**Bench-top three-axis positioning gantry**

**Who and why**
- Small automation builders and labs that dispense, inspect or place parts over a tray.
- They have their own controls and want the bare mechanics, ready to bolt down.

**What it must do**
- Work over trays of 300 x 250 mm, up to 15 mm high, lying on the bench.
- Vertical stroke: 90 mm.
- Carry a 4 kg tool and push or pull 120 N briefly in any direction.
- 200 mm/s level, 40 mm/s vertical.
- Return to a taught point within 0.1 mm.
- 5,000 running hours.

**Limits**
- Height above the bench: 360 mm.
- Width from side to side, motors included: 650 mm.
- Mass: 16 kg, so that two people place it easily.
- Indoors, dry and clean, 10 to 35 °C.

**Must fit**
- Customers' spare NEMA 23 stepper motors: holes on a 47.14 mm square, pilot 38.1 mm, shaft 8 mm and 25 mm long.
- Their 24 V drivers, 3 A a phase.
- Their tool plates: four M4 on a 30 mm square.
- A flat bench that can be drilled for M5.

**Not included**
- Drivers, limit switches, guards and enclosure.

**Business**
- 300 a year, built to order.
- Works cost: 1,200 euros at most.
- We are a small machine builder with the usual machine tools, sheet-metal work and printers. Local firms cast, forge, mould, extrude and plate for us, and motion parts come from catalogues.

# The design

**What the brief asks of the structure**

A 4 kg tool weighs 39 N. With a 120 N pull that makes 159 N. I size for 188 N at the tool face, which leaves 18% for the Z slide and friction. The customer adds limit switches, so the level strokes get about 25 mm spare at each end: 350 and 300 mm. Z gets just over 100 mm.

**1. A bridge on two driven bases**

An arm on one base is cheaper. With the tool 350 mm out, though, 188 N down puts 66 N m on one guide block. A bridge on two bases leaves the 117 mm from the blocks to the tool face: 22 N m. A pull along X with Z raised, 110 mm above the screws that resist it, gives 21 N m.

Each base has its own motor. If the second base only followed, a push at the far side would twist the bridge on its two short blocks. Both X motors take the same step pulses.

**2. Ball screws with 10 mm lead**

A belt on a 40 mm pulley turn moves 0.2 mm a full step, too coarse for 0.1 mm. A 10 mm lead gives 10/200 = 0.05 mm, and 200 mm/s needs 1,200 rpm. A 5 mm lead would need 2,400 rpm, where a stepper has much less torque.

188 N takes 188 x 0.010 / (2π x 0.9) = 0.33 N m, from a motor that holds 1.2 N m. The screw is a rolled 16 x 10 with a standard flanged nut.

**3. One 40 mm module, used four times**

The cost aim settles this: one section, one wide rail instead of two narrow ones, and the same bracket, carriage and plates on every driven axis.

- The screw axis lies 45 mm above the profile's underside. The nut's lower flat then clears the rail by 2.5 mm, and its upper flat is level with the carriage top.
- Profile length is 70 mm for bracket and nut flange, 54 mm of carriage, and the travel. X and Y: 70 + 54 + 352 = 476 mm, though on Y a bridge angle ends the travel at 300 mm, before Z can hit the base. Z: 70 + 54 + 106 = 230 mm.
- A 476 mm module for Z as well would save a length, but put the top at 570 mm. The short one ends at 324 mm.
- Motors stand in line. A belt to fold them back isn't needed, since the bridge is 552 mm long with its motor.

**4. A second beam that only guides**

188 N up or down at the tool face acts 118 mm ahead of the bridge rails: 22 N m. On one beam, two ball tracks 24 mm apart would take it all. Two beams 48.5 mm apart turn it into a pair of 457 N forces, on blocks rated at 3.9 kN. The upper beam has no screw or motor, which saves cost.

Both beams stand on edge. As plain bars, 40 mm of height instead of 15 makes them (40/15)² = 7 times stiffer against weight. The upper profile is 464 mm long, so that its end plate stops 2 mm short of the Y motor plate.

**5. Thrust at one end, growth at the other**

A double-row angular contact bearing, 12 x 21 x 7, takes thrust both ways inside a bracket web only 10 mm thick. A lip and a screwed cover hold its outer ring. A lock nut holds the inner one.

The far bearing, a 608, slides in the end plate. Over 25 K, steel and aluminium differ by 11e-6 x 476 x 25 = 0.13 mm. The seat is 1 mm deeper than the bearing.

**6. Keeping the upright's fasteners up**

Square nuts in the bottom slots join the level modules. In the upright Z profile loose nuts would slide down, so two tapped bars stand on its end plate, with threads where the screws come.

**7. Cables that follow the bridge**

Two drag chains guide the Y and Z cables. Links of 19 mm pitch stop at 36° each: radius 19 / (2 sin 18°) = 30.7 mm. Skids lift the chain 1 mm, so that the guide block passes beneath.

**How each family is made**

- Profiles: extruded 6063-T6, 2.12 m a gantry, 637 m a year. Rail bed and ends are milled, since the rail copies its seat.
- Plates, brackets, carriages and feet: milled 6061-T6, anodised. 300 to 1,800 of each a year don't call for casting tools, and bearing seats need cutting anyway.
- Bridge angles: sawn from angle stock, then milled.
- Bearing covers, nut bars and chain sheets: one 2.28 mm S355 sheet, laser cut. Only the chain bracket is bent.
- Chain links: PA6, moulded. 74 a gantry is 22,200 a year, enough to spread a mould's cost over. It needs draft along the cable and two slides for the cheeks.
- Chain ends: 600 of each kind a year, printed in PA12.
- Bought: motors, screws with machined ends, rails and blocks, bearings, jaw couplings, fasteners and cable.

**Order of assembly**

1. Slide nuts or nut bars into the profile; screw down the rail.
2. Fit the fixed bearing and cover into the bracket; screw the bracket down.
3. Screw the carriage to its block. Insert ball nut and screw with the flange loose; press on the floating bearing.
4. Run this slide onto the rail and the journal into the fixed bearing. Tighten the lock nut.
5. Tighten the nut flange with the carriage near the bracket, then the end plate with the carriage at that end.
6. Fit coupling, motor plate and motor; clamp the hubs.
7. Put the bases on their feet, set them parallel, and add angles, lower beam, tie plates and upper beam.
8. Add adapter plate and Z module.
9. Fit the chain bracket and plate, then the chains. Pull the cables through, solder and tie them.

**Check against the brief**

- Tray 300 x 250 mm: met. Travel is 352 and 300 mm from stop to stop, with 340 mm between the feet.
- Tray height 15 mm: met. The Z end plate stays 18 mm above the bench.
- Vertical stroke 90 mm: met, 106 mm.
- Height 360 mm: 324 mm without the Z brake; to be checked once that is chosen.
- Width 650 mm: met. Rigid parts take 552 mm; the bridge chain's loop adds an estimated 20 mm at one end of travel.
- Mass 16 kg: met, about 14 kg, with 2 kg left for the Z brake.
- Motor, driver and tool interfaces: met. Motor plates have M4 on 47.14 mm and a 38.2 mm bore, hubs take 8 mm, and the tool face has four M4 on 30 mm. The motors draw 2.8 A a phase.
- Bench: met, four M5 a foot. The base chain's fixed end also needs M3 screws into the bench.
- 4 kg and 120 N: missed without power, since the tool then sinks. With power, the motors have the torque at low speed. The X blocks are the weak place, with an estimated static safety of 1.4 at 188 N. That is a peak, not a working load. A tool's reach beyond the face lowers it and must be worked in. To be tested.
- Speeds: to be tested, estimated at 230 mm/s level and 50 mm/s vertical.
- 0.1 mm return: to be tested; one full step is 0.05 mm.
- 5,000 hours: to be tested. The fixed bearing is estimated at 7,800 hours at 188 N and 1,200 rpm. The X blocks aren't worked out yet: 5,000 h at 200 mm/s is 3,600 km under the tool's 39 x 0.117 = 4.6 N m, plus what the Z module's own weight adds. If they fall short, longer ones are needed.
- 10 to 35 °C: the far bearing lets the screw grow, by up to 12e-6 x 368 x 25 = 0.11 mm at the X nut. That alone misses 0.1 mm, so points must be corrected or taught again as it warms; accuracy over that range is to be tested.
- 1,200 euros: not costed, which must be done before release. The shared module, single rails and passive upper beam serve it. Bought chain should be priced against the mould.

**What I accept, and what must change**

- There is no brake. A ball screw doesn't lock, so a heavy tool sinks without power and can trap a hand. Before release Z must get a power-off brake that works with customers' plain spare motors and fits in the 36 mm of height left. Tool and slide weigh 4.5 kg, or 44 N, so it has to hold at least 44 x 0.010 / (2π) = 0.07 N m. Plain motors have no rear shaft to put it on, and only 3.8 mm is free between coupling and lock nut. Still to be worked out are the brake's type and seat, a longer screw end under a raised motor, and the way of its wires through both chains.
- If one X motor loses steps, the bridge skews. This stays open: each base needs a home switch, and the buyer must be asked whether their controls can square it.
- Against a hard pull the beams are only 15 mm deep and will give. The deflection has to be worked out and measured; a deeper profile would cut it.
- The bearing covers are thin beside their bores; a stalled motor's 680 N against them is to be tested. As free strips between the screws, their 2.3 mm sides reach 170 x 7.1 / (2.3 x 2.28² / 6) = 606 MPa, over the steel's 355. They must be thicker, unless their clamped ends prove to carry it.
- Screws are open, so this suits clean, dry places only.

design.py (build123d, millimetres) builds the pieces and their assembly, and ends with product, the parts list, where each made piece names the folder of its shop programs. Part 1 of 2:

FILE: design.py
"""XYZ ball screw gantry: two base modules, a bridge of a driven and a guiding beam, and an upright module."""
import math
from collections import defaultdict

from build123d import *


def grid(along, across):
    """The four corners of a hole pattern."""
    return [(i * along / 2, j * across / 2) for i, j in ((-1, -1), (1, -1), (1, 1), (-1, 1))]


LOW = (Align.CENTER, Align.CENTER, Align.MIN)
UPRIGHT = (Align.CENTER, Align.MIN)
FLIP = Rot(180, 0, 0)
EDGE, LEAD_IN = 0.5, 0.3  # chamfers round the plates, and on seats and journals
CLEAR = {3: 3.4, 4: 4.5, 5: 5.5}  # ISO 273 clearance holes
SINK = {4: (8, 4.5), 5: (9.5, 5.2)}  # counterbores for ISO 4762 heads: diameter, depth
COUNTERSINK = {3: 6.8, 4: 9}  # for ISO 10642 heads

# A module lies along x from its motor end; heights count from the profile's underside.
WIDTH, HEIGHT = 40, 15
LONG, GUIDE, SHORT = 476, 464, 230  # profiles: X and Y, guide beam, Z
BED, BED_W = 14, 24.1  # milled seat of the rail
CHANNEL_W, CHANNEL_H = 10, 6  # hollow in the underside
PORTS, PORT_D, PORT_DEPTH = [(-10, 8), (10, 8)], 4.2, 14  # screw ports, tapped M5 at both ends
SLOTS, SLOT_LIP = (-15, 15), 1.6  # bottom slots for DIN 562 M4 square nuts
SIDE_SLOT, SIDE_LIP, NUT_CORNERS = 10.5, 1.2, 6.35  # side slots for ISO 4032 M3 nuts
AXIS = 45  # height of the ball screw

# Wide miniature guide, size 12
RAIL_W, RAIL_H, RAIL_PITCH = 24, 8.5, 40
RAIL_FIRST, GUIDE_FIRST = 30, 24  # from a rail's end to its first hole
RAIL_GAP = 1  # between rail and end plate
BLOCK_L, BLOCK_STEEL, BLOCK_H, BLOCK_GAP = 45, 31.3, 14, 3.4
BLOCK_HOLES, BLOCK_DEPTH = grid(15, 28), 3.6
CAP_SCREWS = [(-15, 10.5), (15, 10.5)]

# End plates and bearing bracket
PLATE = 10
END_H, END_R = 59, 2.5
FLOAT_BORE, FLOAT_D, FLOAT_W, FLOAT_SEAT = 8, 22, 7, 8  # bearing 608, free to slide in its seat
FLOAT_PRESS, NECK = 0.008, 0.7  # its journal is ground to m5, and a neck meets its inner ring only
MOTOR_PLATE_W, MOTOR_PLATE_H, MOTOR_BORE = 58, 74, 38.2
BRACKET_X, BRACKET_L, BRACKET_H, BRACKET_R = 55, 30, 58, 1.5  # its face towards the carriage, length of foot, top
BRACKET_SCREWS, BRACKET_JACKS = [(-25, 0), (-15.5, 0)], [(-20.5, -8), (-20.5, 8)]

# Fixed bearing 3801, two rows at 25 deg: a stalled motor's 680 N of thrust is a third of its static limit
FIXED_BORE, FIXED_D, FIXED_W, FIXED_RING = 12, 21, 7, 14.6
LIP, LIP_D = 1.2, 19  # a cover clamps its outer ring against this lip of the bracket
SHOULDER, NIP = BRACKET_X - LIP, 0.05  # the ring stands so far above the floor of the cover's recess
COVER_L, COVER_W, COVER_PLAY, COVER_SCREWS, COVER_THREAD = 37.6, 23.6, 0.4, [(-13.5, 0), (13.5, 0)], 6.5
RECESS = PLATE - LIP - FIXED_W + NIP
LOCK_D, LOCK_T, LOCK_THREAD, LOCK_PITCH = 18, 4, 10, 0.75  # DIN 981 nut KM0; half of it stands out of the bracket
JOURNAL = FIXED_W - 0.5  # so that the nut clamps the inner ring

# Rolled ball screw 16 x 10, two starts, 15 over the crests, with a DIN 69051 flanged nut
SCREW_D, LEAD, GROOVE_R, GROOVE_DEPTH, SCREW_END = 15, 10, 1.7, 1.2, 27
NUT_D, NUT_L, FLANGE_D, FLANGE_T, FLANGE_FLATS = 28, 47, 48, 10, 40
NUT_HOLES = [(19 * math.cos(math.radians(a)), 19 * math.sin(math.radians(a))) for a in (45, 90, 135, 225, 270, 315)]

# Carriage
CARRIAGE_L, CARRIAGE_W, CARRIAGE_H = 54, 48, 37
CARRIAGE_Z = BED + BLOCK_H
TABLE = CARRIAGE_Z + CARRIAGE_H
HOME = BRACKET_X + 5 + FLANGE_T + CARRIAGE_L / 2  # here the nut's screw heads meet the bracket
NUT_SEAT, PASSAGE_D, NUT_THREAD = NUT_L + 1, 18, 7.3
NUT_BORE = NUT_D + 0.4  # the nut finds the screw's line before its flange is tightened
DATUM_W, DATUM_H = WIDTH + 0.1, 1  # the block lies against one edge of this channel
WELL_D, WELL_FLOOR = 6, 5  # the block's screws lie under the nut
TABLE_HOLES, TABLE_THREAD = grid(30, 30), 10
FLANK_HOLES = [(grid(38, 20), 4, 6), ([(-5, 0), (5, 0)], 3, 4.5)]  # places, thread, depth

# NEMA 23 motor and jaw coupling
MOTOR_W, MOTOR_L, MOTOR_FLANGE, FRONT_CAP, REAR_CAP = 56.4, 56, 5, 11, 12
MOTOR_HOLES, PILOT_D, PILOT_H = grid(47.14, 47.14), 38.1, 1.6
SHAFT_D, SHAFT_L = 8, 25  # it reaches 11 into its hub
OUTLET_T, OUTLET_W, OUTLET_L, CABLE_D = 8.5, 16, 17, 3.8
SPLICE, GRIP_AT = (MOTOR_W / 2 + 2.5, 0, 1.5 - MOTOR_L), 13  # under the outlet, chain cable is soldered to the motor's leads and sleeved
COUPLING_X, COUPLING_D, COUPLING_L, JAW_L, LOBE = 4, 30, 35, 10, 3
HUB_L = (COUPLING_L - JAW_L) / 2
CLAMP = Plane((9.5, 4, 5.5), z_dir=(0, 1, 0))  # seat of a hub's clamp screw

# Gantry
SPAN = 412  # between the base modules
FOOT_L, FOOT_W, FOOT_T, FOOT_X, FOOT_SPOT = 40, 72, 6, 83, 3
FOOT_HOLES, FOOT_SCREWS = grid(25, 56), [(0, y) for y in SLOTS]
BEAM_PITCH = CARRIAGE_W + 0.5
ANGLE_BASE, ANGLE_ROOT, BACK_T = 8, 0.8, 6  # bridge angle's base and root radius; its back and the tie plates
ANGLE_HOLES = [(y, z) for y in (-14, 14) for z in SLOTS]
TIE_INSET, TIE_HOLES = 63, [(0, s * BEAM_PITCH / 2 + z) for s in (-1, 1) for z in SLOTS]
ADAPTER_L, ADAPTER_W, ADAPTER_MIDDLE, ADAPTER_T = 132, 53, 96, 8
ADAPTER_SUNK = [(y, s * BEAM_PITCH / 2 + z) for s in (-1, 1) for y, z in TABLE_HOLES]
ADAPTER_HOLES = [(y, z) for y in SLOTS for z in (-61, -53, 53, 61)]
Z_TOP = 258  # upper end of the Z profile
X_AT, Y_AT, Z_AT = 211, LONG / 2, 142  # where the carriages stand on their profiles
TRAVEL = {"x": [HOME - X_AT, LONG - CARRIAGE_L / 2 - X_AT],
          "y": [Y_AT - (SPAN + LONG - CARRIAGE_L - WIDTH) / 2, Y_AT - HOME],  # 300 of its 352: the near bridge angle keeps Z off the base module
          "z": [Z_AT + CARRIAGE_L / 2 - SHORT, Z_AT - HOME]}

# Drag chains, 15 x 20 inside, five links to half a turn (R 30.7), and their sheet brackets
LINK_PITCH, LINK_H, LINK_W, LINK_INSIDE, LINK_BAR = 19, 20, 28, 20, 2.5
LINK_TURN, LINK_ARCH = 36, 0.3  # degrees a link: at the stop, and in the free upper run
LINK_R, LEAF = LINK_H / 2, (LINK_W - LINK_INSIDE) / 4
LEAN = LINK_R * math.tan(math.radians(LINK_TURN / 2))  # of the faces that meet at the least radius
INNER_BAR, OUTER_BAR = (3.5, 15), (3, 11)  # their ends, from the socket
SKID, SKID_W, SKID_H = (6, 11), 11, 1  # the chain lies on skids, so that the guide block passes under it
PIVOT = LINK_R + SKID_H
LINK_PIN, LINK_HUB, LINK_PLAY, DRAFT = 5, 5, 0.2, 0.6  # inside the hinge
LINK_SNAP = 1  # a groove leads the pin to its socket, so that the leaves spring only this far, at 3% strain
END_LINK_L, TIE_AT, LINK_FLOOR = 35, 21, Pos(0, 0, LINK_BAR - PIVOT)
END_ACROSS, END_ALONG = [(30, -5.5), (30, 5.5)], [(12.5, 0), (30, 0)]  # an end link's screw holes
X_LINKS, X_ANCHOR, X_CHAIN_Y = 46, 456, SPAN + 57  # its fixed end is screwed to the bench
Y_LINKS, Y_ANCHOR, Y_CHAIN_PIN = 28, 371, -24
SHEET, SHEET_R = 2.28, 3  # 13 gauge
ARM_L, ARM_DROP, ARM_TOP = 78, 48, 261  # the bent bracket on the Z profile
ARM_HOLES = [(y, -42) for y in SLOTS]
ARM_SUNK = [(SIDE_SLOT - TABLE - ADAPTER_T + y, Y_CHAIN_PIN + x) for x, y in END_ACROSS]
SHELF_L, SHELF_W = 76, 31  # the flat plate on the guide beam, about the chain's last pin
SHELF_HOLES = [(9.5, -56), (9.5, -41)]

# Nut bars stand on the end plate in the Z profile's slots, with their threads behind adapter plate and chain bracket
BEAM_Z = FOOT_T + TABLE + ANGLE_BASE + WIDTH / 2
MIDDLE_Z = BEAM_Z + BEAM_PITCH / 2
BAR_L, BAR_W = 197, 7
BAR_HOLES = [(level + z - Z_TOP + SHORT, 0) for level, holes in ((MIDDLE_Z, ADAPTER_HOLES), (ARM_TOP, ARM_HOLES)) for y, z in holes if y > 0]


def rail_holes(length, first):
    return [(x, 0) for x in range(first, length - 10, RAIL_PITCH)]


def bed_holes(length):
    """The M4 holes in a profile's bed; the guide beam has no bearing bracket."""
    if length == GUIDE:
        return rail_holes(length, GUIDE_FIRST)
    return [(BRACKET_X + x, y) for x, y in BRACKET_SCREWS + rail_holes(length - BRACKET_X, RAIL_FIRST)]


def profile_section(stock=0):
    """The extruded section, with stock left in the rail's bed."""
    with BuildSketch() as section:
        RectangleRounded(WIDTH, HEIGHT, 1, align=UPRIGHT)
        Rectangle(CHANNEL_W, CHANNEL_H, align=UPRIGHT, mode=Mode.SUBTRACT)
        with Locations(*[(y, SLOT_LIP) for y in SLOTS]):
            Rectangle(4.4, 2 * SLOT_LIP, mode=Mode.SUBTRACT)
            RectangleRounded(7.4, 3.2, 0.4, align=UPRIGHT, mode=Mode.SUBTRACT)
        with Locations(*[Location((s * (WIDTH / 2 - SIDE_LIP), SIDE_SLOT), s * 90) for s in (-1, 1)]):
            Rectangle(3.2, 2 * SIDE_LIP, mode=Mode.SUBTRACT)
            RectangleRounded(5.8, 3.4, 0.4, align=UPRIGHT, mode=Mode.SUBTRACT)
        with Locations((0, BED + stock)):
            Rectangle(BED_W - 2 * stock, HEIGHT, align=UPRIGHT, mode=Mode.SUBTRACT)
        with Locations(*PORTS):
            Circle(PORT_D / 2, mode=Mode.SUBTRACT)
    return section.face()


def make_profile(length):
    with BuildPart() as profile:
        extrude(Plane.YZ * profile_section(), amount=length, dir=(1, 0, 0))
        with Locations(Plane.YZ, Plane.YZ.offset(length)), Locations(*PORTS):
            Cylinder(5 / 2, 2 * PORT_DEPTH, mode=Mode.SUBTRACT)
        with Locations(*bed_holes(length)):  # tapped M4
            Hole(4 / 2)
    return profile.part


def slab(outline, thickness):
    """A plate with both rims chamfered."""
    with BuildPart() as plate:
        extrude(outline, amount=thickness)
        chamfer(plate.faces().filter_by(Axis.Z).edges(), EDGE)
    return plate.part


def make_end_plate():
    with BuildSketch() as outline:
        Rectangle(WIDTH, END_H, align=UPRIGHT)
        fillet(outline.vertices().group_by(Axis.Y)[-1], END_R)
    with BuildPart() as plate:
        add(slab(outline.sketch, PLATE))
        with Locations((0, AXIS)):
            Cylinder(FLOAT_D / 2, FLOAT_SEAT, align=LOW, mode=Mode.SUBTRACT)
        chamfer(plate.edges(Select.LAST).sort_by(Axis.Z)[0], LEAD_IN)
        with Locations(Plane.XY.offset(PLATE)), Locations(*PORTS):
            CounterBoreHole(CLEAR[5] / 2, SINK[5][0] / 2, SINK[5][1])
    return plate.part


def make_motor_plate():
    with BuildSketch() as outline:
        RectangleRounded(MOTOR_PLATE_W, MOTOR_PLATE_H, 1.5, align=UPRIGHT)
    with BuildPart() as plate:
        add(slab(outline.sketch, PLATE))
        with Locations((0, AXIS)):  # NEMA 23 mount, tapped M4
            Hole(MOTOR_BORE / 2)
            with Locations(*MOTOR_HOLES):
                Hole(4 / 2)
        with Locations(Plane.XY.offset(PLATE)), Locations(*PORTS):
            CounterBoreHole(CLEAR[5] / 2, SINK[5][0] / 2, SINK[5][1])
    return plate.part


BRACKET_BACK = Plane((-PLATE, 0, AXIS - BED), x_dir=(0, 1, 0), z_dir=(-1, 0, 0))
RECESS_FLOOR = BRACKET_BACK.offset(-RECESS)


def make_bearing_bracket():
    with BuildPart() as bracket:
        with BuildSketch(Plane.YZ) as web, Locations((0, RAIL_H)):
            Rectangle(WIDTH, BRACKET_H - BED - RAIL_H, align=UPRIGHT)
            fillet(web.vertices().group_by(Axis.Y)[-1], BRACKET_R)
        extrude(amount=-PLATE)
        chamfer(bracket.faces().filter_by(Axis.X).edges() - bracket.edges().group_by(Axis.Z)[0], EDGE)
        Box(BRACKET_L, RAIL_W, RAIL_H, align=(Align.MAX, Align.CENTER, Align.MIN))
        with BuildSketch(BRACKET_BACK):
            SlotOverall(COVER_L + COVER_PLAY, COVER_W + COVER_PLAY)
        extrude(amount=-RECESS, mode=Mode.SUBTRACT)
        with Locations(RECESS_FLOOR):  # housing of bearing 3801, H7
            CounterSinkHole(FIXED_D / 2, FIXED_D / 2 + LEAD_IN, FIXED_W - NIP, 90)
            Hole(LIP_D / 2)
            with Locations(*COVER_SCREWS):
                Hole(3 / 2, COVER_THREAD)
        with Locations(Plane.XY.offset(RAIL_H)):
            with Locations(*BRACKET_SCREWS):
                CounterBoreHole(CLEAR[4] / 2, SINK[4][0] / 2, SINK[4][1])
            with Locations(*BRACKET_JACKS):  # tapped M3
                Hole(3 / 2)
    return bracket.part


NUT_FACE = Plane((-CARRIAGE_L / 2, 0, AXIS - CARRIAGE_Z), x_dir=(0, 0, 1), z_dir=(-1, 0, 0))
FLANKS = [Plane((0, s * CARRIAGE_W / 2, CARRIAGE_H / 2), x_dir=(1, 0, 0), z_dir=(0, s, 0)) for s in (-1, 1)]


def make_carriage():
    with BuildPart() as carriage:
        with Locations((0, 0, -DATUM_H)):
            Box(CARRIAGE_L, CARRIAGE_W, CARRIAGE_H + DATUM_H, align=LOW)
            chamfer(carriage.faces().filter_by(Axis.Z).edges(), EDGE)
            Box(CARRIAGE_L, DATUM_W, DATUM_H, align=LOW, mode=Mode.SUBTRACT)
        with Locations(NUT_FACE):  # housing of a DIN 69051 nut, size 16
            CounterSinkHole(NUT_BORE / 2, NUT_BORE / 2 + LEAD_IN, NUT_SEAT, 90)
            Hole(PASSAGE_D / 2)
            with Locations(*NUT_HOLES):
                Hole(5 / 2, NUT_THREAD)
        with Locations(Plane.XY.offset(CARRIAGE_H)):
            with Locations(*BLOCK_HOLES):
                CounterBoreHole(CLEAR[3] / 2, WELL_D / 2, CARRIAGE_H - WELL_FLOOR)
            with Locations(*TABLE_HOLES):
                Hole(4 / 2, TABLE_THREAD)
        for holes, d, depth in FLANK_HOLES:
            with Locations(*FLANKS), Locations(*holes):
                Hole(d / 2, depth)
    return carriage.part


def make_bearing_cover():
    with BuildPart() as cover:
        with BuildSketch():
            SlotOverall(COVER_L, COVER_W)
        extrude(amount=SHEET)
        Hole(LIP_D / 2)
        with Locations(*COVER_SCREWS), Locations(FLIP):  # for ISO 10642 M3
            CounterSinkHole(CLEAR[3] / 2, COUNTERSINK[3] / 2, counter_sink_angle=90)
    return cover.part


def make_nut_bar():
    with BuildPart() as bar:
        Box(BAR_L, BAR_W, SHEET, align=(Align.MIN, Align.CENTER, Align.MIN))
        with Locations(*BAR_HOLES):  # tapped M4
            Hole(4 / 2)
    return bar.part


def make_foot():
    with BuildSketch() as outline:
        RectangleRounded(FOOT_L, FOOT_W, 3)
    with BuildPart() as foot:
        add(slab(outline.sketch, FOOT_T))
        with Locations(Plane.XY.offset(FOOT_T)), Locations(*FOOT_HOLES):
            CounterBoreHole(CLEAR[5] / 2, SINK[5][0] / 2, FOOT_SPOT)
        with Locations(FLIP), Locations(*FOOT_SCREWS):  # for ISO 10642 M4
            CounterSinkHole(CLEAR[4] / 2, COUNTERSINK[4] / 2, counter_sink_angle=90)
    return foot.part


ANGLE_BACK = Plane((-CARRIAGE_L / 2, 0, ANGLE_BASE + WIDTH / 2), x_dir=(0, 1, 0), z_dir=(-1, 0, 0))


def make_bridge_angle():
    with BuildPart() as angle:
        Box(CARRIAGE_L, WIDTH, ANGLE_BASE + WIDTH, align=LOW)
        with Locations((BACK_T, 0, ANGLE_BASE)):  # the beam's seat
            Box(CARRIAGE_L, WIDTH, WIDTH, align=LOW, mode=Mode.SUBTRACT)
        fillet(angle.edges().sort_by_distance((BACK_T - CARRIAGE_L / 2, 0, ANGLE_BASE))[0], ANGLE_ROOT)
        with Locations(Plane.XY.offset(ANGLE_BASE)), Locations(*TABLE_HOLES):
            CounterBoreHole(CLEAR[4] / 2, SINK[4][0] / 2, SINK[4][1])
        with Locations(ANGLE_BACK), Locations(*ANGLE_HOLES):
            Hole(CLEAR[4] / 2)
    return angle.part


def make_tie_plate():
    with BuildSketch() as outline:
        RectangleRounded(WIDTH, BEAM_PITCH + WIDTH, 1.5)
    with BuildPart() as plate:
        add(slab(outline.sketch, BACK_T))
        with Locations(*TIE_HOLES):
            Hole(CLEAR[4] / 2)
    return plate.part


def make_adapter_plate():
    with BuildSketch() as outline:
        RectangleRounded(WIDTH, ADAPTER_L, 1)
        RectangleRounded(ADAPTER_W, ADAPTER_MIDDLE, 1)
        fillet([outline.vertices().sort_by_distance(corner)[0] for corner in grid(WIDTH, ADAPTER_MIDDLE)], 5.2)
    with BuildPart() as plate:
        add(slab(outline.sketch, ADAPTER_T))
        with Locations(Plane.XY.offset(ADAPTER_T)), Locations(*ADAPTER_SUNK):
            CounterBoreHole(CLEAR[4] / 2, SINK[4][0] / 2, SINK[4][1])
        with Locations(*ADAPTER_HOLES):
            Hole(CLEAR[4] / 2)
    return plate.part


def make_chain_bracket():
    with BuildPart() as bracket:
        with BuildSketch(Plane.XZ) as side:
            Rectangle(ARM_L, SHEET, align=Align.MAX)
            Rectangle(SHEET, ARM_DROP, align=Align.MAX)
            fillet(side.vertices().sort_by_distance((-SHEET, -SHEET))[0], SHEET_R)
            fillet(side.vertices().sort_by_distance((0, 0))[0], SHEET_R + SHEET)
        extrude(amount=WIDTH / 2, both=True)
        with Locations(Plane.YZ), Locations(*ARM_HOLES):
            Hole(CLEAR[4] / 2)
        with Locations(*ARM_SUNK), Locations(Pos(0, 0, -SHEET) * FLIP):  # for ISO 10642 M3
            CounterSinkHole(CLEAR[3] / 2, COUNTERSINK[3] / 2, counter_sink_angle=90)
    return bracket.part


def make_chain_plate():
    with BuildPart() as plate:
        with BuildSketch(), Locations((END_LINK_L, LINK_W / 2)):
            RectangleRounded(SHELF_W, SHELF_L, 1.5, align=Align.MAX)
        extrude(amount=SHEET)
        with Locations(*SHELF_HOLES):
            Hole(CLEAR[3] / 2)
        with Locations(*END_ACROSS), Locations(FLIP):  # for ISO 10642 M3
            CounterSinkHole(CLEAR[3] / 2, COUNTERSINK[3] / 2, counter_sink_angle=90)
    return plate.part


def drafted(start, end, width, height, z=0, draft=-DRAFT):
    """A block along x that widens from its start, or narrows."""
    with BuildPart() as block:
        with BuildSketch(Plane((start, 0, z), (0, 1, 0), (end - start, 0, 0))):
            Rectangle(width, height)
        extrude(amount=abs(end - start), taper=draft)
    return block.part


def link_room():
    """The room between a link's cheeks, with draft from the middle towards both ends."""
    return [drafted(start, way * 2 * LINK_PITCH, width, 3 * LINK_H)
            for start, way, width in ((LINK_PITCH / 2, 1, LINK_INSIDE), (LINK_PITCH / 2, -1, LINK_INSIDE), (0, -1, LINK_W - 2 * LEAF))]


def pin_grooves():
    return drafted(0, -2 * LINK_PITCH, LINK_W - 2 * LINK_SNAP, LINK_PIN + 2 * LINK_PLAY)


def chain_cheeks(inner, outer, socket, pin):
    """Both cheeks of a link: the outer leaf with its socket at x = 0, the inner leaf with its pin at x = pin."""
    inside = Plane.XZ.offset(LINK_INSIDE / 2)
    with BuildPart() as cheeks:
        with BuildSketch(inside.offset(LEAF)):
            Polygon(*outer, align=None)
            if socket:
                Circle(LINK_R)
                with Locations((LINK_PLAY / 2, 0)):  # the pin's play is taken up when the straight stops bear
                    Circle((LINK_PIN + LINK_PLAY) / 2, mode=Mode.SUBTRACT)
        extrude(amount=LEAF, dir=inside.z_dir)
        with BuildSketch(inside):
            Polygon(*inner, align=None)
            if socket:
                Circle(LINK_HUB + LINK_PLAY, mode=Mode.SUBTRACT)
        extrude(amount=LEAF, dir=inside.z_dir)
        if socket:
            add(pin_grooves(), mode=Mode.SUBTRACT)
        if pin is not None:
            with Locations(inside * Location((pin, 0), 0 if pin else 180)):  # x points at the next link
                Cylinder(LINK_HUB, LEAF, align=LOW)
                with Locations((0, 0, LEAF - LINK_PLAY)):
                    Cylinder(LINK_R + LINK_PLAY, 2 * LEAF, align=LOW, mode=Mode.SUBTRACT)
                    Cylinder(LINK_PIN / 2, LEAF + LINK_PLAY, align=LOW)
                    with Locations(Pos(LINK_PIN / 2, 0, LINK_PLAY / 2) * Rot(0, 30, 0)):  # ramp for the next link's leaf
                        Box(2 * LINK_PIN, LINK_PIN + 1, LEAF, align=(Align.MAX, Align.CENTER, Align.MIN), mode=Mode.SUBTRACT)
        mirror(about=Plane.XZ)
    return cheeks.part


def make_chain_link():
    """From socket to pin along x. The inner leaves' square ends hold the chain straight; their leaning ends stop its bend towards +z."""
    r, pitch, horn = LINK_R, LINK_PITCH, LINK_PITCH - LEAN - 1
    inner = [(0, -r), (pitch, -r), (pitch, 0), (pitch - LEAN, r), (LEAN, r), (0, 0)]
    outer = [(0, -r), (horn, -r), (horn, r), (0, r)]
    with BuildPart() as link:
        add(chain_cheeks(inner, outer, True, pitch))
        add(link_room(), mode=Mode.SUBTRACT)
        for ends, width, z in ((INNER_BAR, LINK_INSIDE + LEAF, r - LINK_BAR / 2), (OUTER_BAR, LINK_INSIDE + LEAF, LINK_BAR / 2 - r),
                               (SKID, SKID_W, LINK_BAR / 2 - PIVOT)):
            add([drafted(pitch / 2, end, width, LINK_BAR, z, DRAFT) for end in ends])
        with Locations(*[(sum(OUTER_BAR) / 2, s * LINK_W / 2, -r) for s in (-1, 1)]):
            Box(4.5, 2, 2, align=LOW, mode=Mode.SUBTRACT)
    return link.part


def make_end_link(socket):
    """From its pivot along x, with the floor at -z. The chain may leave it upwards or downwards."""
    r = LINK_R
    side = [(5, -r), (END_LINK_L, -r), (END_LINK_L, 0), (5, r)]
    with BuildPart() as link:
        add(chain_cheeks(side, [(0, -r), *side, (0, r)], True, None) if socket else chain_cheeks([*side, (0, 0)], side, False, 0))
        with Locations((END_LINK_L, 0, -PIVOT)):
            Box(END_LINK_L - 6, LINK_INSIDE + LEAF, LINK_BAR, align=(Align.MAX, Align.CENTER, Align.MIN))
        with Locations(*END_ACROSS, *END_ALONG):
            Hole(CLEAR[3] / 2)
        with Locations(LINK_FLOOR * Pos(TIE_AT, 0)):  # bridge for a cable tie
            Box(10, 6, PIVOT - LINK_BAR - CABLE_D / 2, align=LOW)
            Box(3.4, 6, 3, align=LOW, mode=Mode.SUBTRACT)
    return link.part


# Bought units

def rail_section(play=0):
    with BuildSketch() as section:
        Rectangle(RAIL_W + 2 * play, RAIL_H + play, align=UPRIGHT)
        chamfer(section.vertices().group_by(Axis.Y)[-1], 0.4)
        with Locations((-RAIL_W / 2, 5.8), (RAIL_W / 2, 5.8)):  # ball tracks
            Circle(1.2 - play, mode=Mode.SUBTRACT)
    return Plane.YZ * section.sketch


def make_rail(length, first):
    with BuildPart() as rail:
        extrude(rail_section(), amount=length - RAIL_GAP)
        with Locations(Plane.XY.offset(RAIL_H)), Locations(*rail_holes(length, first)):
            CounterBoreHole(CLEAR[4] / 2, SINK[4][0] / 2, SINK[4][1])
    return rail.part


def make_guide_block():
    with BuildPart() as block:
        with Locations((0, 0, BLOCK_GAP)):
            Box(BLOCK_STEEL, WIDTH, BLOCK_H - BLOCK_GAP, align=LOW)
        extrude(rail_section(0.03), amount=BLOCK_L, both=True, mode=Mode.SUBTRACT)
        with Locations(Plane.YZ), Locations(*CAP_SCREWS):
            Cylinder(1.9, BLOCK_L + 1.6)
        with Locations(Plane.XY.offset(BLOCK_H)), Locations(*BLOCK_HOLES):
            Hole(3 / 2, BLOCK_DEPTH)
    return block.part


def make_block_caps():
    with BuildPart() as caps:
        with Locations((0, 0, BLOCK_GAP)):
            Box(BLOCK_L - 2, WIDTH - 0.6, BLOCK_H - BLOCK_GAP - 0.4, align=LOW)
            Box(BLOCK_L, WIDTH - 1.6, BLOCK_H - BLOCK_GAP - 0.8, align=LOW)  # wipers
        Box(BLOCK_STEEL, WIDTH, BLOCK_H, align=LOW, mode=Mode.SUBTRACT)
        extrude(rail_section(0.15), amount=BLOCK_L, both=True, mode=Mode.SUBTRACT)
        with Locations(Plane.YZ), Locations(*CAP_SCREWS):
            Hole(1.9)
    return caps.part


def make_ball_screw(length):
    """Along z from the shoulder at the fixed bearing."""
    free = length - SHOULDER
    radius = SCREW_D / 2 - GROOVE_DEPTH + GROOVE_R
    turn = sweep(Plane.XZ * Pos(radius, 0) * Circle(GROOVE_R), Helix(LEAD, LEAD, radius), is_frenet=True)
    with BuildPart() as screw:
        with Locations((0, 0, LIP)):
            Cylinder(SCREW_D / 2, free - LIP - NECK, rotation=(0, 0, 90), align=LOW)
        Cylinder(FIXED_RING / 2, LIP, rotation=(0, 0, 90), align=LOW)
        with Locations(*[(0, 0, z) for z in range(-3 * LEAD // 2, int(free) + 3, LEAD // 2)]):
            add(turn, mode=Mode.SUBTRACT)
        for d, start, end in ((FIXED_BORE, -JOURNAL, 0), (LOCK_THREAD, -FIXED_W - LOCK_T - LEAD_IN, 0), (SHAFT_D, -SCREW_END, 0),
                              (11.5, free - NECK, free), (FLOAT_BORE + FLOAT_PRESS, free, free + FLOAT_W)):
            with Locations((0, 0, start)):  # machined ends
                Cylinder(d / 2, end - start, align=LOW)
            chamfer(screw.edges().filter_by(GeomType.CIRCLE).sort_by(Axis.Z)[-1 if end else 0], LEAD_IN)
        with BuildSketch(Plane.XY.offset(-SCREW_END)):  # a key holds it here while the lock nut is tightened
            RegularPolygon(4 / 2, 6, major_radius=False)
        extrude(amount=4, mode=Mode.SUBTRACT)
    return screw.part


def make_ball_nut():
    with BuildPart() as nut:
        with BuildSketch():
            Circle(FLANGE_D / 2)
            Rectangle(FLANGE_FLATS, FLANGE_D, mode=Mode.INTERSECT)
            with Locations(*NUT_HOLES):
                Circle(CLEAR[5] / 2, mode=Mode.SUBTRACT)
        extrude(amount=-FLANGE_T)
        Cylinder(NUT_D / 2 - 0.01, NUT_L, align=LOW)
        Hole(SCREW_D / 2)
        with Locations(Rot(0, 0, -112.5) * Pos(FLANGE_D / 2, 0, -FLANGE_T / 2) * Rot(0, 90, 0)):  # M6 grease port
            Hole(2.5, 6)
    return nut.part


def make_sleeve(bore, outside, width):
    """A bearing ring."""
    with BuildPart() as ring:
        Cylinder(outside / 2, width, align=LOW)
        Hole(bore / 2)
    return ring.part


def make_bearing_nut():
    """DIN 981 KM0; its narrow face is at z = 0."""
    with BuildPart() as nut:
        with BuildSketch(Plane.XZ):
            Polygon((LOCK_THREAD / 2, 0), (13.5 / 2, 0), (LOCK_D / 2, 1.3), (LOCK_D / 2, LOCK_T), (LOCK_THREAD / 2, LOCK_T), align=None)
        revolve()
        with PolarLocations(LOCK_D / 2, 4):
            Box(4, 3, LOCK_T, align=LOW, mode=Mode.SUBTRACT)
    return nut.part


def motor_body(start, length):
    """A length of the motor, its corners cut back for the flange screws."""
    with BuildPart() as body:
        with BuildSketch(Plane.XY.offset(-start)) as section:
            Rectangle(MOTOR_W, 38)
            Rectangle(38, MOTOR_W)
            fillet(section.vertices().sort_by_distance((0, 0))[4:], 2)
            fillet(section.vertices().sort_by_distance((0, 0))[:4], 4.5)
        extrude(amount=-length)
    return body.part


def make_motor_caps():
    with BuildPart() as caps:
        with BuildSketch():
            RectangleRounded(MOTOR_W, MOTOR_W, 4)
            with Locations(*MOTOR_HOLES):
                Circle(5.1 / 2, mode=Mode.SUBTRACT)
        extrude(amount=-MOTOR_FLANGE)
        add(motor_body(0, FRONT_CAP))
        Cylinder(PILOT_D / 2, PILOT_H, align=LOW)
        Hole(SHAFT_D / 2 + 0.05)
        with Locations(*grid(32, MOTOR_W)):  # pockets of the case screws
            Box(7, 13, 6, mode=Mode.SUBTRACT)
        with Locations(*grid(32, MOTOR_W - 7)):
            Hole(1.5)
        add(motor_body(MOTOR_L - REAR_CAP, REAR_CAP))
    return caps.part


def make_motor_stator():
    with BuildPart() as stator:
        add(motor_body(FRONT_CAP, MOTOR_L - FRONT_CAP - REAR_CAP))
        Hole(SHAFT_D / 2 + 0.05)
        with Locations(Plane.XY.offset(-3)), Locations(*grid(32, MOTOR_W - 7)):  # case screws
            Cylinder(2.75, 2.6, align=LOW)
            Cylinder(1.5, FRONT_CAP, align=(Align.CENTER, Align.CENTER, Align.MAX))
    return stator.part


def make_motor_shaft():
    with BuildPart() as shaft:
        Cylinder(SHAFT_D / 2, 2 * SHAFT_L)
        with Locations((SHAFT_D - 0.5, 0, SHAFT_L - 15)):  # D flat
            Box(SHAFT_D, SHAFT_D, 15, align=LOW, mode=Mode.SUBTRACT)
    return shaft.part


def make_cable_outlet():
    with BuildPart() as outlet:
        with Locations(((MOTOR_W + OUTLET_T) / 2, 0, -MOTOR_L)):
            Box(OUTLET_T, OUTLET_W, OUTLET_L, align=LOW)
        chamfer(outlet.edges().group_by(Axis.X)[-1], 1.5)
        with Locations((MOTOR_W / 2 + 5.5, 0, 7 - MOTOR_L)):  # eye for a cable tie
            Box(2, OUTLET_W, 4, mode=Mode.SUBTRACT)
        with Locations((MOTOR_W / 2, 0, 1 - MOTOR_L)):  # it lifts off the splices, and its neck grips the cable
            Box(8, 10, 11, align=LOW, mode=Mode.SUBTRACT)
        with Locations(SPLICE):
            Cylinder(CABLE_D / 2, OUTLET_L, align=LOW, mode=Mode.SUBTRACT)
    return outlet.part


def spider_section():
    with BuildSketch() as section:
        with PolarLocations(0, 3, 30):
            Rectangle(COUPLING_D + 1, LOBE)
        Circle(7)
    return section.sketch


def make_hub():
    with BuildPart() as hub:
        Cylinder(COUPLING_D / 2, HUB_L, align=LOW)
        with BuildSketch(Plane.XY.offset(HUB_L)):
            with PolarLocations(0, 3, 60):
                Polygon((0, 0), *[Vector(COUPLING_D, 0).rotate(Axis.Z, a) for a in (-30, 30)], align=None)
            Circle(COUPLING_D / 2, mode=Mode.INTERSECT)
            add(spider_section(), mode=Mode.SUBTRACT)
        extrude(amount=JAW_L - 0.5)
        Hole(SHAFT_D / 2)
        Box(COUPLING_D, 1, HUB_L, align=(Align.MIN, Align.CENTER, Align.MIN), mode=Mode.SUBTRACT)  # slit
        with Locations(CLAMP):
            Hole(4 / 2)
            Hole(CLEAR[4] / 2, CLAMP.origin.Y)
            Cylinder(3.75, COUPLING_D, align=LOW, mode=Mode.SUBTRACT)
    return hub.part


def make_spider():
    with BuildPart() as spider:
        extrude(spider_section(), amount=JAW_L)
        Cylinder(COUPLING_D / 2, JAW_L, align=LOW, mode=Mode.INTERSECT)
        Hole(4.5)
    return spider.part


def make_cap_screw(d, length):
    """ISO 4762."""
    head, key = {3: (5.5, 2.5), 4: (7, 3), 5: (8.5, 4)}[d]
    with BuildPart() as screw:
        Cylinder(head / 2, d, align=LOW)
        with Locations((0, 0, -length)):
            Cylinder(d / 2, length, align=LOW)
        rims = screw.edges().filter_by(GeomType.CIRCLE).sort_by(Axis.Z)
        chamfer([rims[0], rims[-1]], d / 10)
        with BuildSketch(Plane.XY.offset(d)):
            RegularPolygon(key / 2, 6, major_radius=False)
        extrude(amount=-0.55 * d, mode=Mode.SUBTRACT)
    return screw.part


def make_countersunk_screw(d, length):
    """ISO 10642."""
    with BuildPart() as screw:
        with BuildSketch(Plane.XZ):
            Polygon((0, 0), (0, -length), (d / 2, -length), (d / 2, -0.62 * d), (1.12 * d, 0), align=None)
        revolve()
        with BuildSketch():
            RegularPolygon({3: 2, 4: 2.5}[d] / 2, 6, major_radius=False)
        extrude(amount=-0.45 * d, mode=Mode.SUBTRACT)
    return screw.part


def make_nut(d, sides, flats, height):
    with BuildPart() as nut:
        with BuildSketch():
            RegularPolygon(flats / 2, sides, major_radius=False, rotation=90 + 180 / sides)
            Circle(d / 2, mode=Mode.SUBTRACT)
        extrude(amount=height)
    return nut.part


def make_lock_nut():
    """ISO 10511 M3."""
    with BuildPart() as nut:
        add(make_nut(3, 6, 5.5, 2.4))
        Cylinder(5 / 2, 4, align=LOW)
        Hole(3 / 2)
    return nut.part


# Putting it together: each step notes its copies' places and bodies.

places, bodies = defaultdict(list), defaultdict(list)
joins, joints, couples, stops, loops, leads, grips = [], [], [], [], [], {}, {}


def last(piece):
    return f"{piece}-{len(places[piece])}"


def place(piece, body, at, points=((0, 0),)):
    """Copies of a piece at points of a frame; gives their names."""
    names = []
    for point in points:
        places[piece].append(at * Pos(*point))
        names.append(last(piece))
    bodies[body] += names
    return names


def put(names, way, travel):
    return {"put": names, "from": way, "travel": travel}


def group(name, steps, way, travel):
    return [{"group": name, "steps": steps}, put(["@" + name], way, travel)]


def screws(piece, body, at, points=((0, 0),)):
    return put(place(piece, body, at, points), at.z_axis.direction, 18)


def sunk(d, piece, body, face, points):
    return screws(piece, body, face * Pos(0, 0, -SINK[d][1]), points)


def facing(origin, x_dir, z_dir):
    return Location(Plane(origin, x_dir, z_dir))


def slot_nuts(body, back, points):
    """Square nuts behind a profile's back; z of that frame points out of the profile."""
    return place("Square nut M4", body, back * Pos(0, 0, -SLOT_LIP - 2.2), points)


def side_nuts(body, frame, side, stations):
    lip = frame * facing((0, side * (WIDTH / 2 - SIDE_LIP), SIDE_SLOT), (1, 0, 0), (0, -side, 0))
    return place("Nut M3", body, lip, [(x, 0) for x in stations])


def spare_nuts(body, frame, profile, rows):
    """Nuts that lie in the side slot for the user's sensors; upright, they stand on the end plate and on each other."""
    steps, ahead = [], frame.x_axis.direction
    under = f"End plate-{len(places['End plate']) + 1}"
    stations = [end - NUT_CORNERS * (k + 0.5) for end, count in rows for k in range(count)]
    for nut in side_nuts(body, frame * Pos(0, 0.5, -0.15), -1, stations):
        joins.append([nut, under if ahead.Z else profile, "rests"])
        steps.insert(0, put([nut], ahead, LONG))
        under = nut
    return steps


def end_plate(piece, body, frame, x, way):
    at = frame * facing((x, 0, 0), (0, way, 0), (way, 0, 0))
    return [put(place(piece, body, at), at.z_axis.direction, 20), sunk(5, "Screw M5x16", body, at * Pos(0, 0, PLATE), PORTS)]


def track(size, body, frame, length, start, first, nuts):
    """A profile with its slot nuts and its rail."""
    bed, up = frame * Pos(start, 0, BED), frame.z_axis.direction
    return [put(place(f"{size} profile", body, frame), up, 20),
            put(nuts, frame.x_axis.direction, length),
            put(place(f"{size} rail", body, bed), up, 20),
            sunk(4, "Screw M4x10", body, bed * Pos(0, 0, RAIL_H), rail_holes(length - start, first))]


def carriage(body, frame, x):
    """A carriage on its guide block."""
    bed, seat, up = frame * Pos(x, 0, BED), frame * Pos(x, 0, CARRIAGE_Z), frame.z_axis.direction
    return [put(place("Guide block", body, bed) + place("Block caps", body, bed), up, 20),
            put(place("Carriage", body, seat), up, 20),
            put(place("Screw M3x8", body, seat * Pos(0, 0, WELL_FLOOR), BLOCK_HOLES), up, CARRIAGE_H + 10)]


def module(name, size, frame, length, x, fixed, moving, nuts, spins, spares=(), outlet=0):
    """The steps that build a driven module; spins turn its coupling's hubs, outlet its motor."""
    rotor, ahead, up = f"{name} screw", frame.x_axis.direction, frame.z_axis.direction
    slide, sense = name[0].lower(), round(sum(ahead))  # slides count along +x, +y and +z

    def axis(station, angle=0):
        return frame * Pos(station, 0, AXIS) * Rot(0, 90, 0) * Rot(0, 0, angle)

    def bearing(kind, at, way):
        return put(place(f"{kind} bearing inner ring", rotor, at) + place(f"{kind} bearing outer ring", fixed, at), way, 35)

    foot, flange = frame * Pos(BRACKET_X, 0, BED), x - CARRIAGE_L / 2
    motor, cover = axis(-PLATE, outlet), axis(SHOULDER - FIXED_W - SHEET, 90)
    hubs = axis(COUPLING_X, spins[0]), axis(COUPLING_X + COUPLING_L, spins[1]) * FLIP
    steps = [
        *track(size, fixed, frame, length, BRACKET_X, RAIL_FIRST, nuts),
        *spare_nuts(fixed, frame, last(f"{size} profile"), spares),
        *group(f"{name} support", [
            put(place("Bearing bracket", fixed, foot), up, 20),
            bearing("Fixed", axis(SHOULDER - FIXED_W), -ahead),
            put(place("Bearing cover", fixed, cover), -ahead, 30),
            screws("Cover screw", fixed, cover * FLIP, COVER_SCREWS)], up, 20),
        sunk(4, "Screw M4x12", fixed, foot * Pos(0, 0, RAIL_H), BRACKET_SCREWS),
        *group(f"{name} slide", [
            *carriage(moving, frame, x),
            put(place(f"{size} ball screw", rotor, axis(SHOULDER)) + place("Ball nut", moving, axis(flange)), -ahead, length),
            screws("Screw M5x16", moving, axis(flange - FLANGE_T) * FLIP, NUT_HOLES),
            bearing("Floating", axis(length), ahead)], ahead, length)]  # pressed on while the screw is still loose
    stops.append({"joint": slide, "at": sense * (HOME - x), "between": [last("Screw M5x16"), last("Bearing bracket")]})
    steps += [
        put(place("Bearing nut", rotor, axis(SHOULDER - FIXED_W) * FLIP), -ahead, 25),
        # The ball nut's flange is tightened with the carriage near the bracket, then the end plate with the carriage at that end.
        *end_plate("End plate", fixed, frame, length, 1),
        *group(f"{name} coupling", [
            put(place("Motor hub", rotor, hubs[0]) + place("Spider", rotor, hubs[0] * Pos(0, 0, HUB_L))
                + place("Screw hub", rotor, hubs[1]), up, 20),
            *[screws("Clamp screw", rotor, hub * CLAMP.location) for hub in hubs]], -ahead, 45),
        *end_plate("Motor plate", fixed, frame, 0, -1),
        put(place("Motor caps", fixed, motor) + place("Motor stator", fixed, motor) + place("Cable outlet", fixed, motor)
            + place("Motor shaft", rotor, axis(-PLATE, spins[0])), -ahead, 30),
        screws("Screw M4x12", fixed, motor * Pos(0, 0, -MOTOR_FLANGE) * FLIP, MOTOR_HOLES)]
    screw = last(f"{size} ball screw")
    joins.extend([[last("Motor hub"), last("Motor shaft"), "clamp"], [last("Screw hub"), screw, "clamp"],
                  [last("Floating bearing inner ring"), screw, "press"], [last("Bearing nut"), screw, "glue"]])  # threadlocker
    joints.append({"name": rotor, "type": "hinge", "on": fixed, "moves": rotor, "at": axis(SHOULDER).position, "axis": -sense * ahead})
    if slide == "z":
        joints[-1]["range"] = [end * 360 / LEAD for end in TRAVEL[slide]]
    couples.append({"follows": slide, "drive": rotor, "ratio": LEAD / 360, "starts": 2, "between": [last("Ball nut"), screw]})
    splice = motor * Pos(SPLICE)
    leads[name] = {"on": last("Cable outlet"), "by": "solder", "at": splice.position, "out": ahead,
                   "pins": {str(pin): (splice * Pos(*point)).position for pin, point in enumerate(grid(2, 2), 1)}}
    grips[name] = {f"{name} outlet": {"by": last("Cable outlet"), "at": splice.position + ahead * (GRIP_AT + 1), "along": ahead}}
    return steps


def root(function, low, high):
    """Where a rising function passes zero."""
    for _ in range(20):
        middle = (low + high) / 2
        low, high = (middle, high) if function(middle) < 0 else (low, middle)
    return middle


def headings(count, levelling, reach, rise):
    """The slope of each link: the chain lies flat, turns just short of its stops, climbs in a slight arch, and levels out over its last links."""
    def shape(flat, climb):
        ease = min(count - flat - climb / LINK_TURN, levelling)
        return [min(max((LINK_TURN - 1) * (k - flat), 0), climb - LINK_ARCH * (count - k)) + (180 - climb) * max(1 - (count - k) / ease, 0)
                for k in range(count)]

    def total(part, angles):
        return LINK_PITCH * sum(part(math.radians(a)) for a in angles)

    def risen(flat):
        return shape(flat, root(lambda climb: rise - total(math.sin, shape(flat, climb)), 90, 180))

    return risen(root(lambda flat: total(math.cos, risen(flat)) - reach, 0, count - 6)) + [180]


class Chain:
    """A drag chain. Its frame lies in the fixed pivot, x towards the bend; slack is how far the moving end draws back."""

    def __init__(self, name, anchor, end, count, levelling, slack, fixed, moving, sockets_first):
        frame, ends = anchor * Rot(0, 0, 180), ["Chain pin end", "Chain socket end"][::1 if sockets_first else -1]
        self.name, self.count, self.levelling = name, count, levelling
        self.reach, _, self.rise = (frame.inverse() * end).position
        self.rest = headings(count, levelling, self.reach, self.rise)
        self.first = headings(count, levelling, self.reach - slack, self.rise).count(0)  # earlier links are hinged too, but never lift
        links, body = place(ends[0], fixed, anchor), fixed
        self.steps, self.guides, self.run = [put(links[:], anchor.z_axis.direction, 20)], {}, [TIE_AT - LINK_PITCH / 2]
        for k, angle in enumerate(self.rest[:-1]):
            bend = angle - self.rest[max(k - 1, 0)]
            frame *= Rot(0, -bend, 0)
            if k >= self.first:
                joints.append({"name": f"{name} {k}", "type": "hinge", "on": body, "moves": f"{name} {k}", "at": frame.position,
                               "axis": -frame.y_axis.direction, "range": [-bend, LINK_TURN - bend], "limp": True})
                body = f"{name} {k}"
            links += place("Chain link", body, frame if sockets_first else frame * Pos(LINK_PITCH, 0) * Rot(0, 0, 180))
            self.steps.append(put(links[-1:], frame.x_axis.direction, LINK_PITCH))
            joins.append([links[-1], links[-2], "snap"])
            self.run[-1] += LINK_PITCH
            if k % 2 and k >= self.first:  # every link guides the cables and none grips them
                self.guides[body] = {"by": last("Chain link"), "at": (frame * Pos(LINK_PITCH / 2, 0)).position, "along": frame.x_axis.direction}
                self.run += [body, 0]
            frame *= Pos(LINK_PITCH, 0)
        self.run[-1] += LINK_PITCH / 2 + TIE_AT
        self.steps.append(put(place(ends[1], moving, end), end.x_axis.direction, LINK_PITCH))
        joins.append([last(ends[1]), links[-1], "snap"])
        loops.append({"between": [body, moving], "at": end.position, "axis": frame.y_axis.direction})

    def rolled(self, travel):
        """Its hinges' angles when the moving end has gone so far towards the bend."""
        change = [new - old for new, old in zip(headings(self.count, self.levelling, self.reach + travel, self.rise), self.rest)]
        return {f"{self.name} {k}": change[k] - change[k - 1] for k in range(self.first, self.count)}


def end_screws(body, at):
    """Fixes an end link on a sheet, with sunk screws from below and lock nuts on its floor."""
    return [screws("Chain screw", body, at * Pos(0, 0, -PIVOT - SHEET) * FLIP, END_ACROSS),
            screws("Lock nut M3", body, at * LINK_FLOOR, END_ACROSS)]


def cable_tie(link, at, lift=0):
    return {"tie": link, "at": (at * Pos(TIE_AT, 0, lift)).position, "along": at.x_axis.direction}


def motor_cable(motor, first=0):
    """Thin-walled cores in a PUR jacket; the chains bend it on an inner radius of 7.6 diameters."""
    cores = enumerate((("A+", "black"), ("A-", "green"), ("B+", "red"), ("B-", "blue")), 1)
    return {"kind": "4x0.25 robot cable", "d": CABLE_D, "from": motor, "to": "drivers",
            "cores": [[f"{motor} {net}", str(pin), str(first + pin), colour, 2.8] for pin, (net, colour) in cores]}


def copies(piece, shape):
    return [at * shape for at in places[piece]]


def thread(male, d, pitch, start, end):
    return {"male": male, "d": d, "pitch": pitch, "from": start, "to": end}


def made(folder, material="aluminium 6061-T6", finish="black anodised"):
    return {"folder": folder, "material": material, "finish": finish}


def bought(name, material, finish, grams, **more):
    return {"bought": name, "material": material, "finish": finish, "grams": grams, **more}

if __name__ == "__main__":
    X, Y, Z = Vector(1, 0, 0), Vector(0, 1, 0), Vector(0, 0, 1)
    beam_x, beam_y = X_AT - CARRIAGE_L / 2 + BACK_T, (SPAN - LONG) / 2
    z_x, z_y = beam_x + TABLE + ADAPTER_T, beam_y + LONG - Y_AT
    beam_top = BEAM_Z + BEAM_PITCH + WIDTH / 2
    y_frame = facing((beam_x, beam_y + LONG, BEAM_Z), -Y, X)
    guide_frame = facing((beam_x, beam_y, BEAM_Z + BEAM_PITCH), Y, X)
    z_frame = facing((z_x, z_y, Z_TOP), -Z, X)
    angles = [Pos(X_AT, y, FOOT_T + TABLE) for y in (0, SPAN)]
    ties = [facing((beam_x, y, MIDDLE_Z), -Y, -X) for y in (TIE_INSET, SPAN - TIE_INSET)]
    adapter = facing((beam_x + TABLE, z_y, MIDDLE_Z), Y, X)
    arm = Pos(z_x, z_y, ARM_TOP)
    arm_back = facing(arm.position, -Y, -X)
    shelf = Pos(beam_x + SIDE_SLOT - SHELF_HOLES[0][0], X_CHAIN_Y, beam_top)
    x_anchor, x_end = Pos(X_ANCHOR, X_CHAIN_Y, PIVOT), shelf * Pos(0, 0, SHEET + PIVOT)
    y_anchor = facing((beam_x + SIDE_SLOT, Y_ANCHOR, beam_top + PIVOT), Y, Z)
    y_end = facing((beam_x + SIDE_SLOT, z_y + Y_CHAIN_PIN, ARM_TOP + PIVOT), Y, Z)
    x_range, y_range, z_range = TRAVEL.values()

    # Base modules on their feet, each with a bridge angle
    order = []
    for name, y, angle, spins, spares in (("X1", 0, angles[0], (90, 150), [(LONG, 5), (10, 1)]), ("X2", SPAN, angles[1], (350, 50), [(40, 6)])):
        frame, feet = Pos(0, y, FOOT_T), [Pos(x, y, 0) for x in (FOOT_X, LONG - FOOT_X)]
        nuts = [n for foot in feet for n in slot_nuts("base", foot * Pos(0, 0, FOOT_T) * FLIP, FOOT_SCREWS)]
        steps = module(name, "Long", frame, LONG, X_AT, "base", "bridge", nuts, spins, spares)
        for foot in feet:
            steps += [put(place("Foot", "base", foot), -Z, 20), screws("Foot screw", "base", foot * FLIP, FOOT_SCREWS)]
        order += [*group(name, steps, Z, 100), put(place("Bridge angle", "bridge", angle), Z, 20),
                  sunk(4, "Screw M4x12", "bridge", angle * Pos(0, 0, ANGLE_BASE), TABLE_HOLES)]
    stops.append({"joint": "x", "at": x_range[1], "between": [last("Carriage"), last("End plate")]})
    # X2 is driven by its own motor, on the same step pulses as X1, and not by the bridge
    couples[-1] = {"follows": "X2 screw", "drive": "x", "ratio": 360 / LEAD, "starts": 2, "between": couples[-1]["between"][::-1]}

    # Bridge
    backs = [angle * ANGLE_BACK.location for angle in angles]
    nuts = [n for back in backs for n in slot_nuts("bridge", back * Pos(0, 0, -BACK_T), ANGLE_HOLES)]
    nuts += [n for tie in ties for n in slot_nuts("bridge", tie, TIE_HOLES[:2])]
    order += group("Y", module("Y", "Long", y_frame, LONG, Y_AT, "bridge", "saddle", nuts, (60, 120), outlet=-90), Z, 100)
    order += [screws("Screw M4x10", "bridge", back, ANGLE_HOLES) for back in backs]
    stops.append({"joint": "y", "at": y_range[0], "between": [last("Carriage"), "Bridge angle-1"]})
    for tie in ties:
        order += [put(place("Tie plate", "bridge", tie), -X, 20), screws("Screw M4x10", "bridge", tie * Pos(0, 0, BACK_T), TIE_HOLES[:2])]
    nuts = [n for tie in ties for n in slot_nuts("bridge", tie, TIE_HOLES[2:])]
    nuts += side_nuts("bridge", guide_frame, 1, [Y_ANCHOR + x - beam_y for x, _ in END_ALONG] + [X_CHAIN_Y + y - beam_y for _, y in SHELF_HOLES])
    order += group("guide beam", [
        *track("Guide", "bridge", guide_frame, GUIDE, 0, GUIDE_FIRST, nuts),
        *group("guide slide", carriage("saddle", guide_frame, LONG - Y_AT), Y, GUIDE),
        *end_plate("End plate", "bridge", guide_frame, 0, -1),
        *end_plate("End plate", "bridge", guide_frame, GUIDE, 1)], Z, 60)
    order += [screws("Screw M4x10", "bridge", tie * Pos(0, 0, BACK_T), TIE_HOLES[2:]) for tie in ties]

    # Z module. It has no brake: the motor's detent holds the bare slide, and its standing current a tool.
    order += [put(place("Adapter plate", "saddle", adapter), X, 20), sunk(4, "Screw M4x12", "saddle", adapter * Pos(0, 0, ADAPTER_T), ADAPTER_SUNK)]
    nuts = place("Nut bar", "saddle", facing((z_x + SLOT_LIP, z_y, Z_TOP - SHORT), Z, X), FOOT_SCREWS)
    order += group("Z", module("Z", "Short", z_frame, SHORT, Z_AT, "saddle", "tool slide", nuts, (225, 45), [(SHORT, 5)]), X, 100)
    order.append(screws("Screw M4x12", "saddle", adapter * FLIP, ADAPTER_HOLES))
    stops.append({"joint": "z", "at": z_range[0], "between": [last("Carriage"), last("End plate")]})

    # Drag chains, snapped together on the bench
    x_chain = Chain("base chain", x_anchor, x_end, X_LINKS, 4, x_range[1], "base", "bridge", True)
    y_chain = Chain("bridge chain", y_anchor, y_end, Y_LINKS, 7, y_range[1], "bridge", "saddle", False)
    order += [
        put(place("Chain bracket", "saddle", arm), -X, 20), screws("Screw M4x6", "saddle", arm_back * Pos(0, 0, SHEET), ARM_HOLES),
        put(place("Chain plate", "bridge", shelf), Z, 20), screws("Screw M3x6", "bridge", shelf * Pos(0, 0, SHEET), SHELF_HOLES),
        *group("base chain", x_chain.steps, Y, 50), *end_screws("bridge", x_end),
        *group("bridge chain", y_chain.steps, -X, 50), *end_screws("saddle", y_end),
        screws("Screw M3x6", "bridge", y_anchor * LINK_FLOOR, END_ALONG)]

    hub = make_hub()
    assembly = Compound(children=[
        *copies("Long profile", make_profile(LONG)),  # Long profile
        *copies("Guide profile", make_profile(GUIDE)),  # Guide profile
        *copies("Short profile", make_profile(SHORT)),  # Short profile
        *copies("End plate", make_end_plate()),  # End plate
        *copies("Motor plate", make_motor_plate()),  # Motor plate
        *copies("Bearing bracket", make_bearing_bracket()),  # Bearing bracket
        *copies("Carriage", make_carriage()),  # Carriage
        *copies("Bearing cover", make_bearing_cover()),  # Bearing cover
        *copies("Nut bar", make_nut_bar()),  # Nut bar
        *copies("Foot", make_foot()),  # Foot
        *copies("Bridge angle", make_bridge_angle()),  # Bridge angle
        *copies("Tie plate", make_tie_plate()),  # Tie plate
        *copies("Adapter plate", make_adapter_plate()),  # Adapter plate
        *copies("Chain bracket", make_chain_bracket()),  # Chain bracket
        *copies("Chain plate", make_chain_plate()),  # Chain plate
        *copies("Long rail", make_rail(LONG - BRACKET_X, RAIL_FIRST)),  # Long rail
        *copies("Guide rail", make_rail(GUIDE, GUIDE_FIRST)),  # Guide rail
        *copies("Short rail", make_rail(SHORT - BRACKET_X, RAIL_FIRST)),  # Short rail
        *copies("Guide block", make_guide_block()),  # Guide block
        *copies("Block caps", make_block_caps()),  # Block caps
        *copies("Long ball screw", make_ball_screw(LONG)),  # Long ball screw
        *copies("Short ball screw", make_ball_screw(SHORT)),  # Short ball screw
        *copies("Ball nut", make_ball_nut()),  # Ball nut
        *copies("Fixed bearing inner ring", make_sleeve(FIXED_BORE, FIXED_RING, FIXED_W)),  # Fixed bearing inner ring
        *copies("Fixed bearing outer ring", make_sleeve(FIXED_RING + 0.2, FIXED_D, FIXED_W)),  # Fixed bearing outer ring
        *copies("Bearing nut", make_bearing_nut()),  # Bearing nut
        *copies("Floating bearing inner ring", make_sleeve(FLOAT_BORE, 12.5, FLOAT_W)),  # Floating bearing inner ring
        *copies("Floating bearing outer ring", make_sleeve(13, FLOAT_D, FLOAT_W)),  # Floating bearing outer ring
        *copies("Motor caps", make_motor_caps()),  # Motor caps
        *copies("Motor stator", make_motor_stator()),  # Motor stator
        *copies("Motor shaft", make_motor_shaft()),  # Motor shaft
        *copies("Cable outlet", make_cable_outlet()),  # Cable outlet
        *copies("Motor hub", hub),  # Motor hub
        *copies("Screw hub", hub),  # Screw hub
        *copies("Spider", make_spider()),  # Spider
        *copies("Clamp screw", make_cap_screw(4, 12)),  # Clamp screw
        *copies("Chain link", make_chain_link()),  # Chain link
        *copies("Chain socket end", make_end_link(True)),  # Chain socket end
        *copies("Chain pin end", make_end_link(False)),  # Chain pin end
        *copies("Screw M3x6", make_cap_screw(3, 6)),  # Screw M3x6
        *copies("Screw M3x8", make_cap_screw(3, 8)),  # Screw M3x8
        *copies("Screw M4x6", make_cap_screw(4, 6)),  # Screw M4x6
        *copies("Screw M4x10", make_cap_screw(4, 10)),  # Screw M4x10
        *copies("Screw M4x12", make_cap_screw(4, 12)),  # Screw M4x12
        *copies("Screw M5x16", make_cap_screw(5, 16)),  # Screw M5x16
        *copies("Foot screw", make_countersunk_screw(4, 10)),  # Foot screw
        *copies("Cover screw", make_countersunk_screw(3, 8)),  # Cover screw
        *copies("Chain screw", make_countersunk_screw(3, 10)),  # Chain screw
        *copies("Lock nut M3", make_lock_nut()),  # Lock nut M3
        *copies("Square nut M4", make_nut(4, 4, 7, 2.2)),  # Square nut M4
        *copies("Nut M3", make_nut(3, 6, 5.5, 2.4)),  # Nut M3
    ])

    show, here = [], Vector()
    pick, drop = Vector(x_range[1], y_range[0]), Vector(x_range[0], y_range[1])
    low, high = Z * z_range[0], Z * z_range[1]
    for goal in (pick, pick + low, pick + high, drop + high, drop + low, Vector()):
        way = goal - here
        count = max(round(abs(way.X) / 4), 1)
        for k in range(count):
            x, y, z = here + way * (k + 1) / count
            turns = {f"{name} screw": travel * 360 / LEAD for name, travel in (("X1", x), ("Y", y), ("Z", z))}
            show.append({"move": turns | x_chain.rolled(-x) | y_chain.rolled(-y), "seconds": way.length / count / 200, "steady": True})
        here = goal
